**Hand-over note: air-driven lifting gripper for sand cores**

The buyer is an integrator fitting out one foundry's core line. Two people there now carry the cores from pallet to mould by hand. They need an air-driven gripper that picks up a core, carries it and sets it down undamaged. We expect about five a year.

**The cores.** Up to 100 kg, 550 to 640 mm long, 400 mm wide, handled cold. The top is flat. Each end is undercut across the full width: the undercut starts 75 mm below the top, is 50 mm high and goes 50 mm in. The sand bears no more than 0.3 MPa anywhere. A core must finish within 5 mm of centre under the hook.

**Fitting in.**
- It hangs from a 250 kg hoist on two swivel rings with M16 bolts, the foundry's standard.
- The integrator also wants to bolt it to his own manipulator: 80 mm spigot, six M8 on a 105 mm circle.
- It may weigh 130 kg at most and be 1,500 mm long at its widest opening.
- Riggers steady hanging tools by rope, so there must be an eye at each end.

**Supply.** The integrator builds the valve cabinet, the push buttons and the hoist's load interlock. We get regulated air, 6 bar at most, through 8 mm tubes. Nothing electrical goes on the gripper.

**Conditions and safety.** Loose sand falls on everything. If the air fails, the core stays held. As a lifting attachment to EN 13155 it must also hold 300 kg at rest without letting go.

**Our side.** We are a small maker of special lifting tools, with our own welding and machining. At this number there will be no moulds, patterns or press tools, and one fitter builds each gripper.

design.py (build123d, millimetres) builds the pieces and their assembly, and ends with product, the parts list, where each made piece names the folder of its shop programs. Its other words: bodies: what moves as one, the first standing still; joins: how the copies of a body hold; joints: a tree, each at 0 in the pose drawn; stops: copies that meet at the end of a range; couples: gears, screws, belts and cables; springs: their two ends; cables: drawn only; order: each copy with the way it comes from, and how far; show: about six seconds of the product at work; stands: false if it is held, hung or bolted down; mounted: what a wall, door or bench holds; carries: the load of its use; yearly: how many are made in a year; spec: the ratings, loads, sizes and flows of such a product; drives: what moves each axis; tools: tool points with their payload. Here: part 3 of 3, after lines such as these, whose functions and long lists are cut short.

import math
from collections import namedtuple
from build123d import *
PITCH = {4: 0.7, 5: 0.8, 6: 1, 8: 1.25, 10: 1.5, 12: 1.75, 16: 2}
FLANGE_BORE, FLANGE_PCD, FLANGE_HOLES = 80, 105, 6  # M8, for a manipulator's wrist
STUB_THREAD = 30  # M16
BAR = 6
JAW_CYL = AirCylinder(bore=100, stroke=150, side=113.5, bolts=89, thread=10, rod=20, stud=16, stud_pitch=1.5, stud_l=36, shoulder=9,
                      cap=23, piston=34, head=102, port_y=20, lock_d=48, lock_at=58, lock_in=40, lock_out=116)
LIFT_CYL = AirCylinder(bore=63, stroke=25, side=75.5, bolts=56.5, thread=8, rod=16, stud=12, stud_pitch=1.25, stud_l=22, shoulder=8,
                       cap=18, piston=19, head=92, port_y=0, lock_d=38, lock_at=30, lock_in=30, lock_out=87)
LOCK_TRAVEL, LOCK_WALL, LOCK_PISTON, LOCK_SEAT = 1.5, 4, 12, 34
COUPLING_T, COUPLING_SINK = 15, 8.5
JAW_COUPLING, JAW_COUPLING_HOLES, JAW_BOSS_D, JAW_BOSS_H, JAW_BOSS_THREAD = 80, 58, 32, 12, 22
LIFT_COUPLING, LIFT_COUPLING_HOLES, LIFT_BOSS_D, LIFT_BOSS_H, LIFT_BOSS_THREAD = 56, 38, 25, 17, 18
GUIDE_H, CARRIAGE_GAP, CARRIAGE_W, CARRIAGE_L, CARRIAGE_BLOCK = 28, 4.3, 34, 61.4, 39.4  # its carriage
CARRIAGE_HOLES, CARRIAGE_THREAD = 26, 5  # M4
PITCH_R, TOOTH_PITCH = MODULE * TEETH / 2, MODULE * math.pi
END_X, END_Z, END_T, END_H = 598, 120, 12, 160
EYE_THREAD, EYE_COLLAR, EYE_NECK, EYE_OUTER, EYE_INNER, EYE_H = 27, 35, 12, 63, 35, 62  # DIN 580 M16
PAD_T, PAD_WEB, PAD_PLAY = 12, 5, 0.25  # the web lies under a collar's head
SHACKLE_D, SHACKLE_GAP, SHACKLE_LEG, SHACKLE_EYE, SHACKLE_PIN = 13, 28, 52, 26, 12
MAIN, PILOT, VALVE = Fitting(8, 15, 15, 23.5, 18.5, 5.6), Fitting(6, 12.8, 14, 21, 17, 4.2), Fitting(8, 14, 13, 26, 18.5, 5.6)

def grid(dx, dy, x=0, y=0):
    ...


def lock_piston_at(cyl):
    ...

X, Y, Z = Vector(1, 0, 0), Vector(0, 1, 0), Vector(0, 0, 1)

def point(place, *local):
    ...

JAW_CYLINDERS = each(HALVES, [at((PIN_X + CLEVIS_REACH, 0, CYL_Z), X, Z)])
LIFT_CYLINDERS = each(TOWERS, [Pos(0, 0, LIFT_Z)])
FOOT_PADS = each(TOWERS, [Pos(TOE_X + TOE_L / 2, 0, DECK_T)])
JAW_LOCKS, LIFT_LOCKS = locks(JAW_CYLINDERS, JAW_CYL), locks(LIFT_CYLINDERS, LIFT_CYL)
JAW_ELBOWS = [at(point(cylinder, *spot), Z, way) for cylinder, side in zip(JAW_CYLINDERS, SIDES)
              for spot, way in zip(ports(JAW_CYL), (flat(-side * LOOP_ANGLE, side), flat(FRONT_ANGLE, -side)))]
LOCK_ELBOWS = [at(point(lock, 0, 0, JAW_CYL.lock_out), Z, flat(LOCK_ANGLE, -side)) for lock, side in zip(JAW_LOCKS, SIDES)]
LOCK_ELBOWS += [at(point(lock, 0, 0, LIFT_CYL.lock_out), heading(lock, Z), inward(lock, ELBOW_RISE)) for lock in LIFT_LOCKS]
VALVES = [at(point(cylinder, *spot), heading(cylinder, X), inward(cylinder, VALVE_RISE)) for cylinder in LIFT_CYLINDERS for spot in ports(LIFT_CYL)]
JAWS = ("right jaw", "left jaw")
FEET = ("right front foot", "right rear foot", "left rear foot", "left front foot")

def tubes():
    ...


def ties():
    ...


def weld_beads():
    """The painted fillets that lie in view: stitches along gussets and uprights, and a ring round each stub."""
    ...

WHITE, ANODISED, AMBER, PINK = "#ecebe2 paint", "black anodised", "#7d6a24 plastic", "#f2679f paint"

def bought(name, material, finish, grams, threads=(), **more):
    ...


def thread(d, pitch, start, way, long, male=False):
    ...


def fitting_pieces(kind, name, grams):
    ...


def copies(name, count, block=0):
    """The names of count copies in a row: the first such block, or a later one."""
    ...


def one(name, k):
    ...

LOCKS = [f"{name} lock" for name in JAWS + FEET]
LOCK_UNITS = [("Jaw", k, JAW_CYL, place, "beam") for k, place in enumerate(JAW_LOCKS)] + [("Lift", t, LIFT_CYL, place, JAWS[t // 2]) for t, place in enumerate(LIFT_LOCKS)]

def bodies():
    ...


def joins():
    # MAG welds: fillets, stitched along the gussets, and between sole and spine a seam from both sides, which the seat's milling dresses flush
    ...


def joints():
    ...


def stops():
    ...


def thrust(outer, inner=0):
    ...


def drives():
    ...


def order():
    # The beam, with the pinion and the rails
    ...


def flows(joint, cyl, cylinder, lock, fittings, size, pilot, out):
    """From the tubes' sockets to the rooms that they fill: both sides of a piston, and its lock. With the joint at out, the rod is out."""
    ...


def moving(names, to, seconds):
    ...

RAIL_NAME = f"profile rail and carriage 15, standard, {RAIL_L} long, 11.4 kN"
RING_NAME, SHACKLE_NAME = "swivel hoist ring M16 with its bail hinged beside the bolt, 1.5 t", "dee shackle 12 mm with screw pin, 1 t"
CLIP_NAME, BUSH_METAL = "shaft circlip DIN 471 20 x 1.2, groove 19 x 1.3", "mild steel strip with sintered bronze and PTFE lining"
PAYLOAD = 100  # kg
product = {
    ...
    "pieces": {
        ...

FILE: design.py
        "Jaw coupling": bought("self-aligning rod coupling M16 x 1.5, flange 80 x 80, 1 mm of offset and 2 degrees of tilt", "steel", "zinc steel", 700,
                               [thread(JAW_CYL.stud, JAW_CYL.stud_pitch, (0, 0, -COUPLING_T - JAW_BOSS_H), Z, JAW_BOSS_THREAD)]),
        "Lift coupling": bought("floating rod coupling M12 x 1.25, flange 56 x 56, tapped M6", "steel", "blackened steel", 390,
                                [thread(LIFT_CYL.stud, LIFT_CYL.stud_pitch, (0, 0, -COUPLING_T - LIFT_BOSS_H), Z, LIFT_BOSS_THREAD)]
                                + [thread(6, PITCH[6], (x, y, 0), -Z, COUPLING_T) for x, y in grid(LIFT_COUPLING_HOLES, LIFT_COUPLING_HOLES)]),
        "Profile rail": bought(RAIL_NAME, "bearing steel", "ground steel", 1160),
        "Rail carriage": bought(RAIL_NAME, "bearing steel", "blackened steel", 180,
                                [thread(4, PITCH[4], (x, y, GUIDE_H), -Z, CARRIAGE_THREAD) for x, y in grid(CARRIAGE_HOLES, CARRIAGE_HOLES)]),
        "Guide bush": bought("wrapped composite bush 14 x 16 x 15", BUSH_METAL, "tin-plated steel", 5.3),
        "Guide wiper": bought("press-in wiper ring 14 x 20 x 3, NBR, with steel case", "rubber NBR", "black rubber", 1.5),
        "Eye bolt": bought("eye bolt DIN580 M16, 700 kg, steel C15E, zinc-plated", "forged steel C15E", "zinc steel", 273,
                           [thread(16, PITCH[16], (0, 0, 0), -Z, EYE_THREAD, True)]),
        "Hoist ring bolt": bought(RING_NAME, "alloy steel", "zinc steel", 155, [thread(16, PITCH[16], (0, 0, 0), -Z, STUB_THREAD - 6, True)]),
        "Hoist ring body": bought(RING_NAME, "alloy steel", PINK, 170),
        "Hoist ring bail": bought(RING_NAME, "alloy steel", PINK, 140),
        "Shackle bow": bought(SHACKLE_NAME, "forged steel", "zinc steel", 240, [thread(SHACKLE_PIN, PITCH[SHACKLE_PIN], (0, -SHACKLE_GAP / 2, 0), -Y, SHACKLE_D)]),
        "Shackle pin": bought(SHACKLE_NAME, "forged steel", "zinc steel", 70, [thread(SHACKLE_PIN, PITCH[SHACKLE_PIN], (0, -SHACKLE_GAP / 2, 0), -Y, SHACKLE_D, True)]),
        "Round sling": bought("endless round sling 1 t, 0.7 m", "polyester fabric", "#5a4c52 fabric", 200),
        **fitting_pieces("Port elbow", "push-in L fitting, male G1/8, for 8 mm tube, 10 bar", (8, 6)),
        **fitting_pieces("Lock elbow", "push-in L fitting, male G1/8, for 6 mm tube, 10 bar", (8, 4)),
        **fitting_pieces("Flow valve", "one-way flow control valve G1/8, 8 mm tube, exhaust throttled, 10 bar", (18, 5)),
        "Tube tee": bought("push-in tee connector, 8 mm tube, 10 bar", "pbt", "black plastic", 12),
        "Tube Y piece": bought("push-in Y connector, 8 mm tube, 10 bar", "pbt", "black plastic", 13),
        "Tube distributor": bought("push-in distributor connector, 8 mm tube, three 6 mm outlets, 10 bar", "pbt", "black plastic", 22),
        "Blanking plug": bought("push-in blanking plug, 8 mm", "pbt", "red plastic", 2),
        "Tie mount": bought("saddle mount for cable ties to 4.8 mm, M4 screw", "nylon PA66", "black nylon", 3),
    },
    "bodies": bodies(),
    "joins": joins(),
    "joints": joints(),
    "stops": stops(),
    "drives": drives(),
    "couples": [{"follows": "pinion", "drive": "right jaw", "ratio": math.degrees(1 / PITCH_R), "between": ["Pinion-1", "Rack-1"]},
                {"follows": "left jaw", "drive": "pinion", "ratio": math.radians(PITCH_R), "between": ["Rack-2", "Pinion-1"]}],
    "springs": [{"copy": one(f"{kind} lock spring", k), "from": [on, tuple(point(place, 0, 0, LOCK_SEAT))], "to": [name, tuple(point(place, 0, 0, lock_piston_at(cyl)))]}
                for name, (kind, k, cyl, place, on) in zip(LOCKS, LOCK_UNITS)],
    # The only supply is air at 6 bar from a remote cabinet, in five 8 mm tubes; there is no electric part. Each move runs only while both hands hold its buttons,
    # which stand out of the jaws' reach but in sight of them
    #   Relief: behind each regulator stands a relief valve that can pass its full flow; that of the jaws must keep them under 2.8 bar.
    #   Stop: the latching stop button drops a dump valve at the cabinet's inlet. As with loss of air, no cylinder is fed any more, both 5/3 valves
    #     spring to the middle and the locks shut. Its reset fills the cabinet through a soft start, and nothing moves until the buttons are pressed anew.
    #   Jaws, spring-centred 5/3 valve that exhausts in the middle, regulated to 2.5 bar: red opens and blue shuts both jaw cylinders, through two Y pieces,
    #     with 1,880 N a jaw, 0.27 MPa on the side pads. Throttles in feed and exhaust set 100 mm/s (170 l/min of free air a cylinder), from empty too.
    #     Let go, the jaws are slack, so the side pads only guide the core while the feet lift or lower it.
    #   Feet, spring-centred 5/3 valve that is shut in the middle, regulated to 2 bar: blue lifts and red lowers all four, through two tees, four Y pieces and a flow control
    #     valve in each port. A foot gives 620 N against 280 N of core and frame, at most 0.25 MPa on the core's ledge once it hangs; lowering, it asks 860 N at most of its 2,000 N lock.
    #   Locks, spring-return 3/2 valve, piloted by the buttons of any move: white releases all six at 6 bar, through a tee and two distributors.
    #   Load interlock: a load-sensing valve on the hoist blocks the buttons that open the jaws and lower the feet until the core is set down.
    "cables": tubes() + ties() + weld_beads(),
    "order": order(),
    "tools": [{"on": one("Foot pad", t), "at": tuple(point(pad, 0, 0, PAD_T)), "payload_kg": PAYLOAD / 4} for t, pad in enumerate(FOOT_PADS)],
    "carries": [{"on": copies("Foot pad", 4), "newtons": round(9.81 * PAYLOAD)}],
    "show": [moving(LOCKS, LOCK_TRAVEL, 0.3), moving(JAWS[:1], JAW_CYL.stroke, 1.5), moving(FEET, LIFT_CYL.stroke, 0.6), moving(LOCKS, 0, 0.3),
             moving(["swing"], 2, 0.5), moving(["swing"], 0, 0.5), moving(LOCKS, LOCK_TRAVEL, 0.3), moving(FEET, 0, 0.6), moving(JAWS[:1], 0, 1.5), moving(LOCKS, 0, 0.3)],
    "stands": False,
    "mounted": copies("Round sling", 2),  # on the crane's hook
    "spec": {
        "grams": 115000,
        "size": [2 * (END_X + END_T + EYE_H), None, None],
        "mates": [["Top plate-1", f"PCD {FLANGE_PCD}"], ["Lifting stub-1", "M16"], ["Lifting stub-2", "M16"]],
        "flows": flows(JAWS[0], JAW_CYL, JAW_CYLINDERS[0], JAW_LOCKS[0], JAW_ELBOWS, MAIN, LOCK_ELBOWS[0], 0)
        + flows(FEET[0], LIFT_CYL, LIFT_CYLINDERS[0], LIFT_LOCKS[0], VALVES, VALVE, LOCK_ELBOWS[2], LIFT_CYL.stroke),
        "work": [{"drive": JAWS[0], "by": "fluid", "out": JAWS[1], "travel": JAW_CYL.stroke}],
        "loads": [{"in": "Jaw cylinder barrel-1", "bar": BAR}, {"in": "Lift cylinder barrel-1", "bar": BAR},
                  {"on": "Side pad-1", "newtons": thrust(JAW_CYL.bore, JAW_CYL.rod) / 2, "way": tuple(X)}, {"joint": JAWS[0], "newtons": thrust(JAW_CYL.bore)},
                  {"on": "Foot pad-1", "newtons": thrust(LIFT_CYL.bore), "way": tuple(-Z)}, {"on": "Sole pad-1", "newtons": thrust(LIFT_CYL.bore), "way": tuple(Z)}],
    },
}
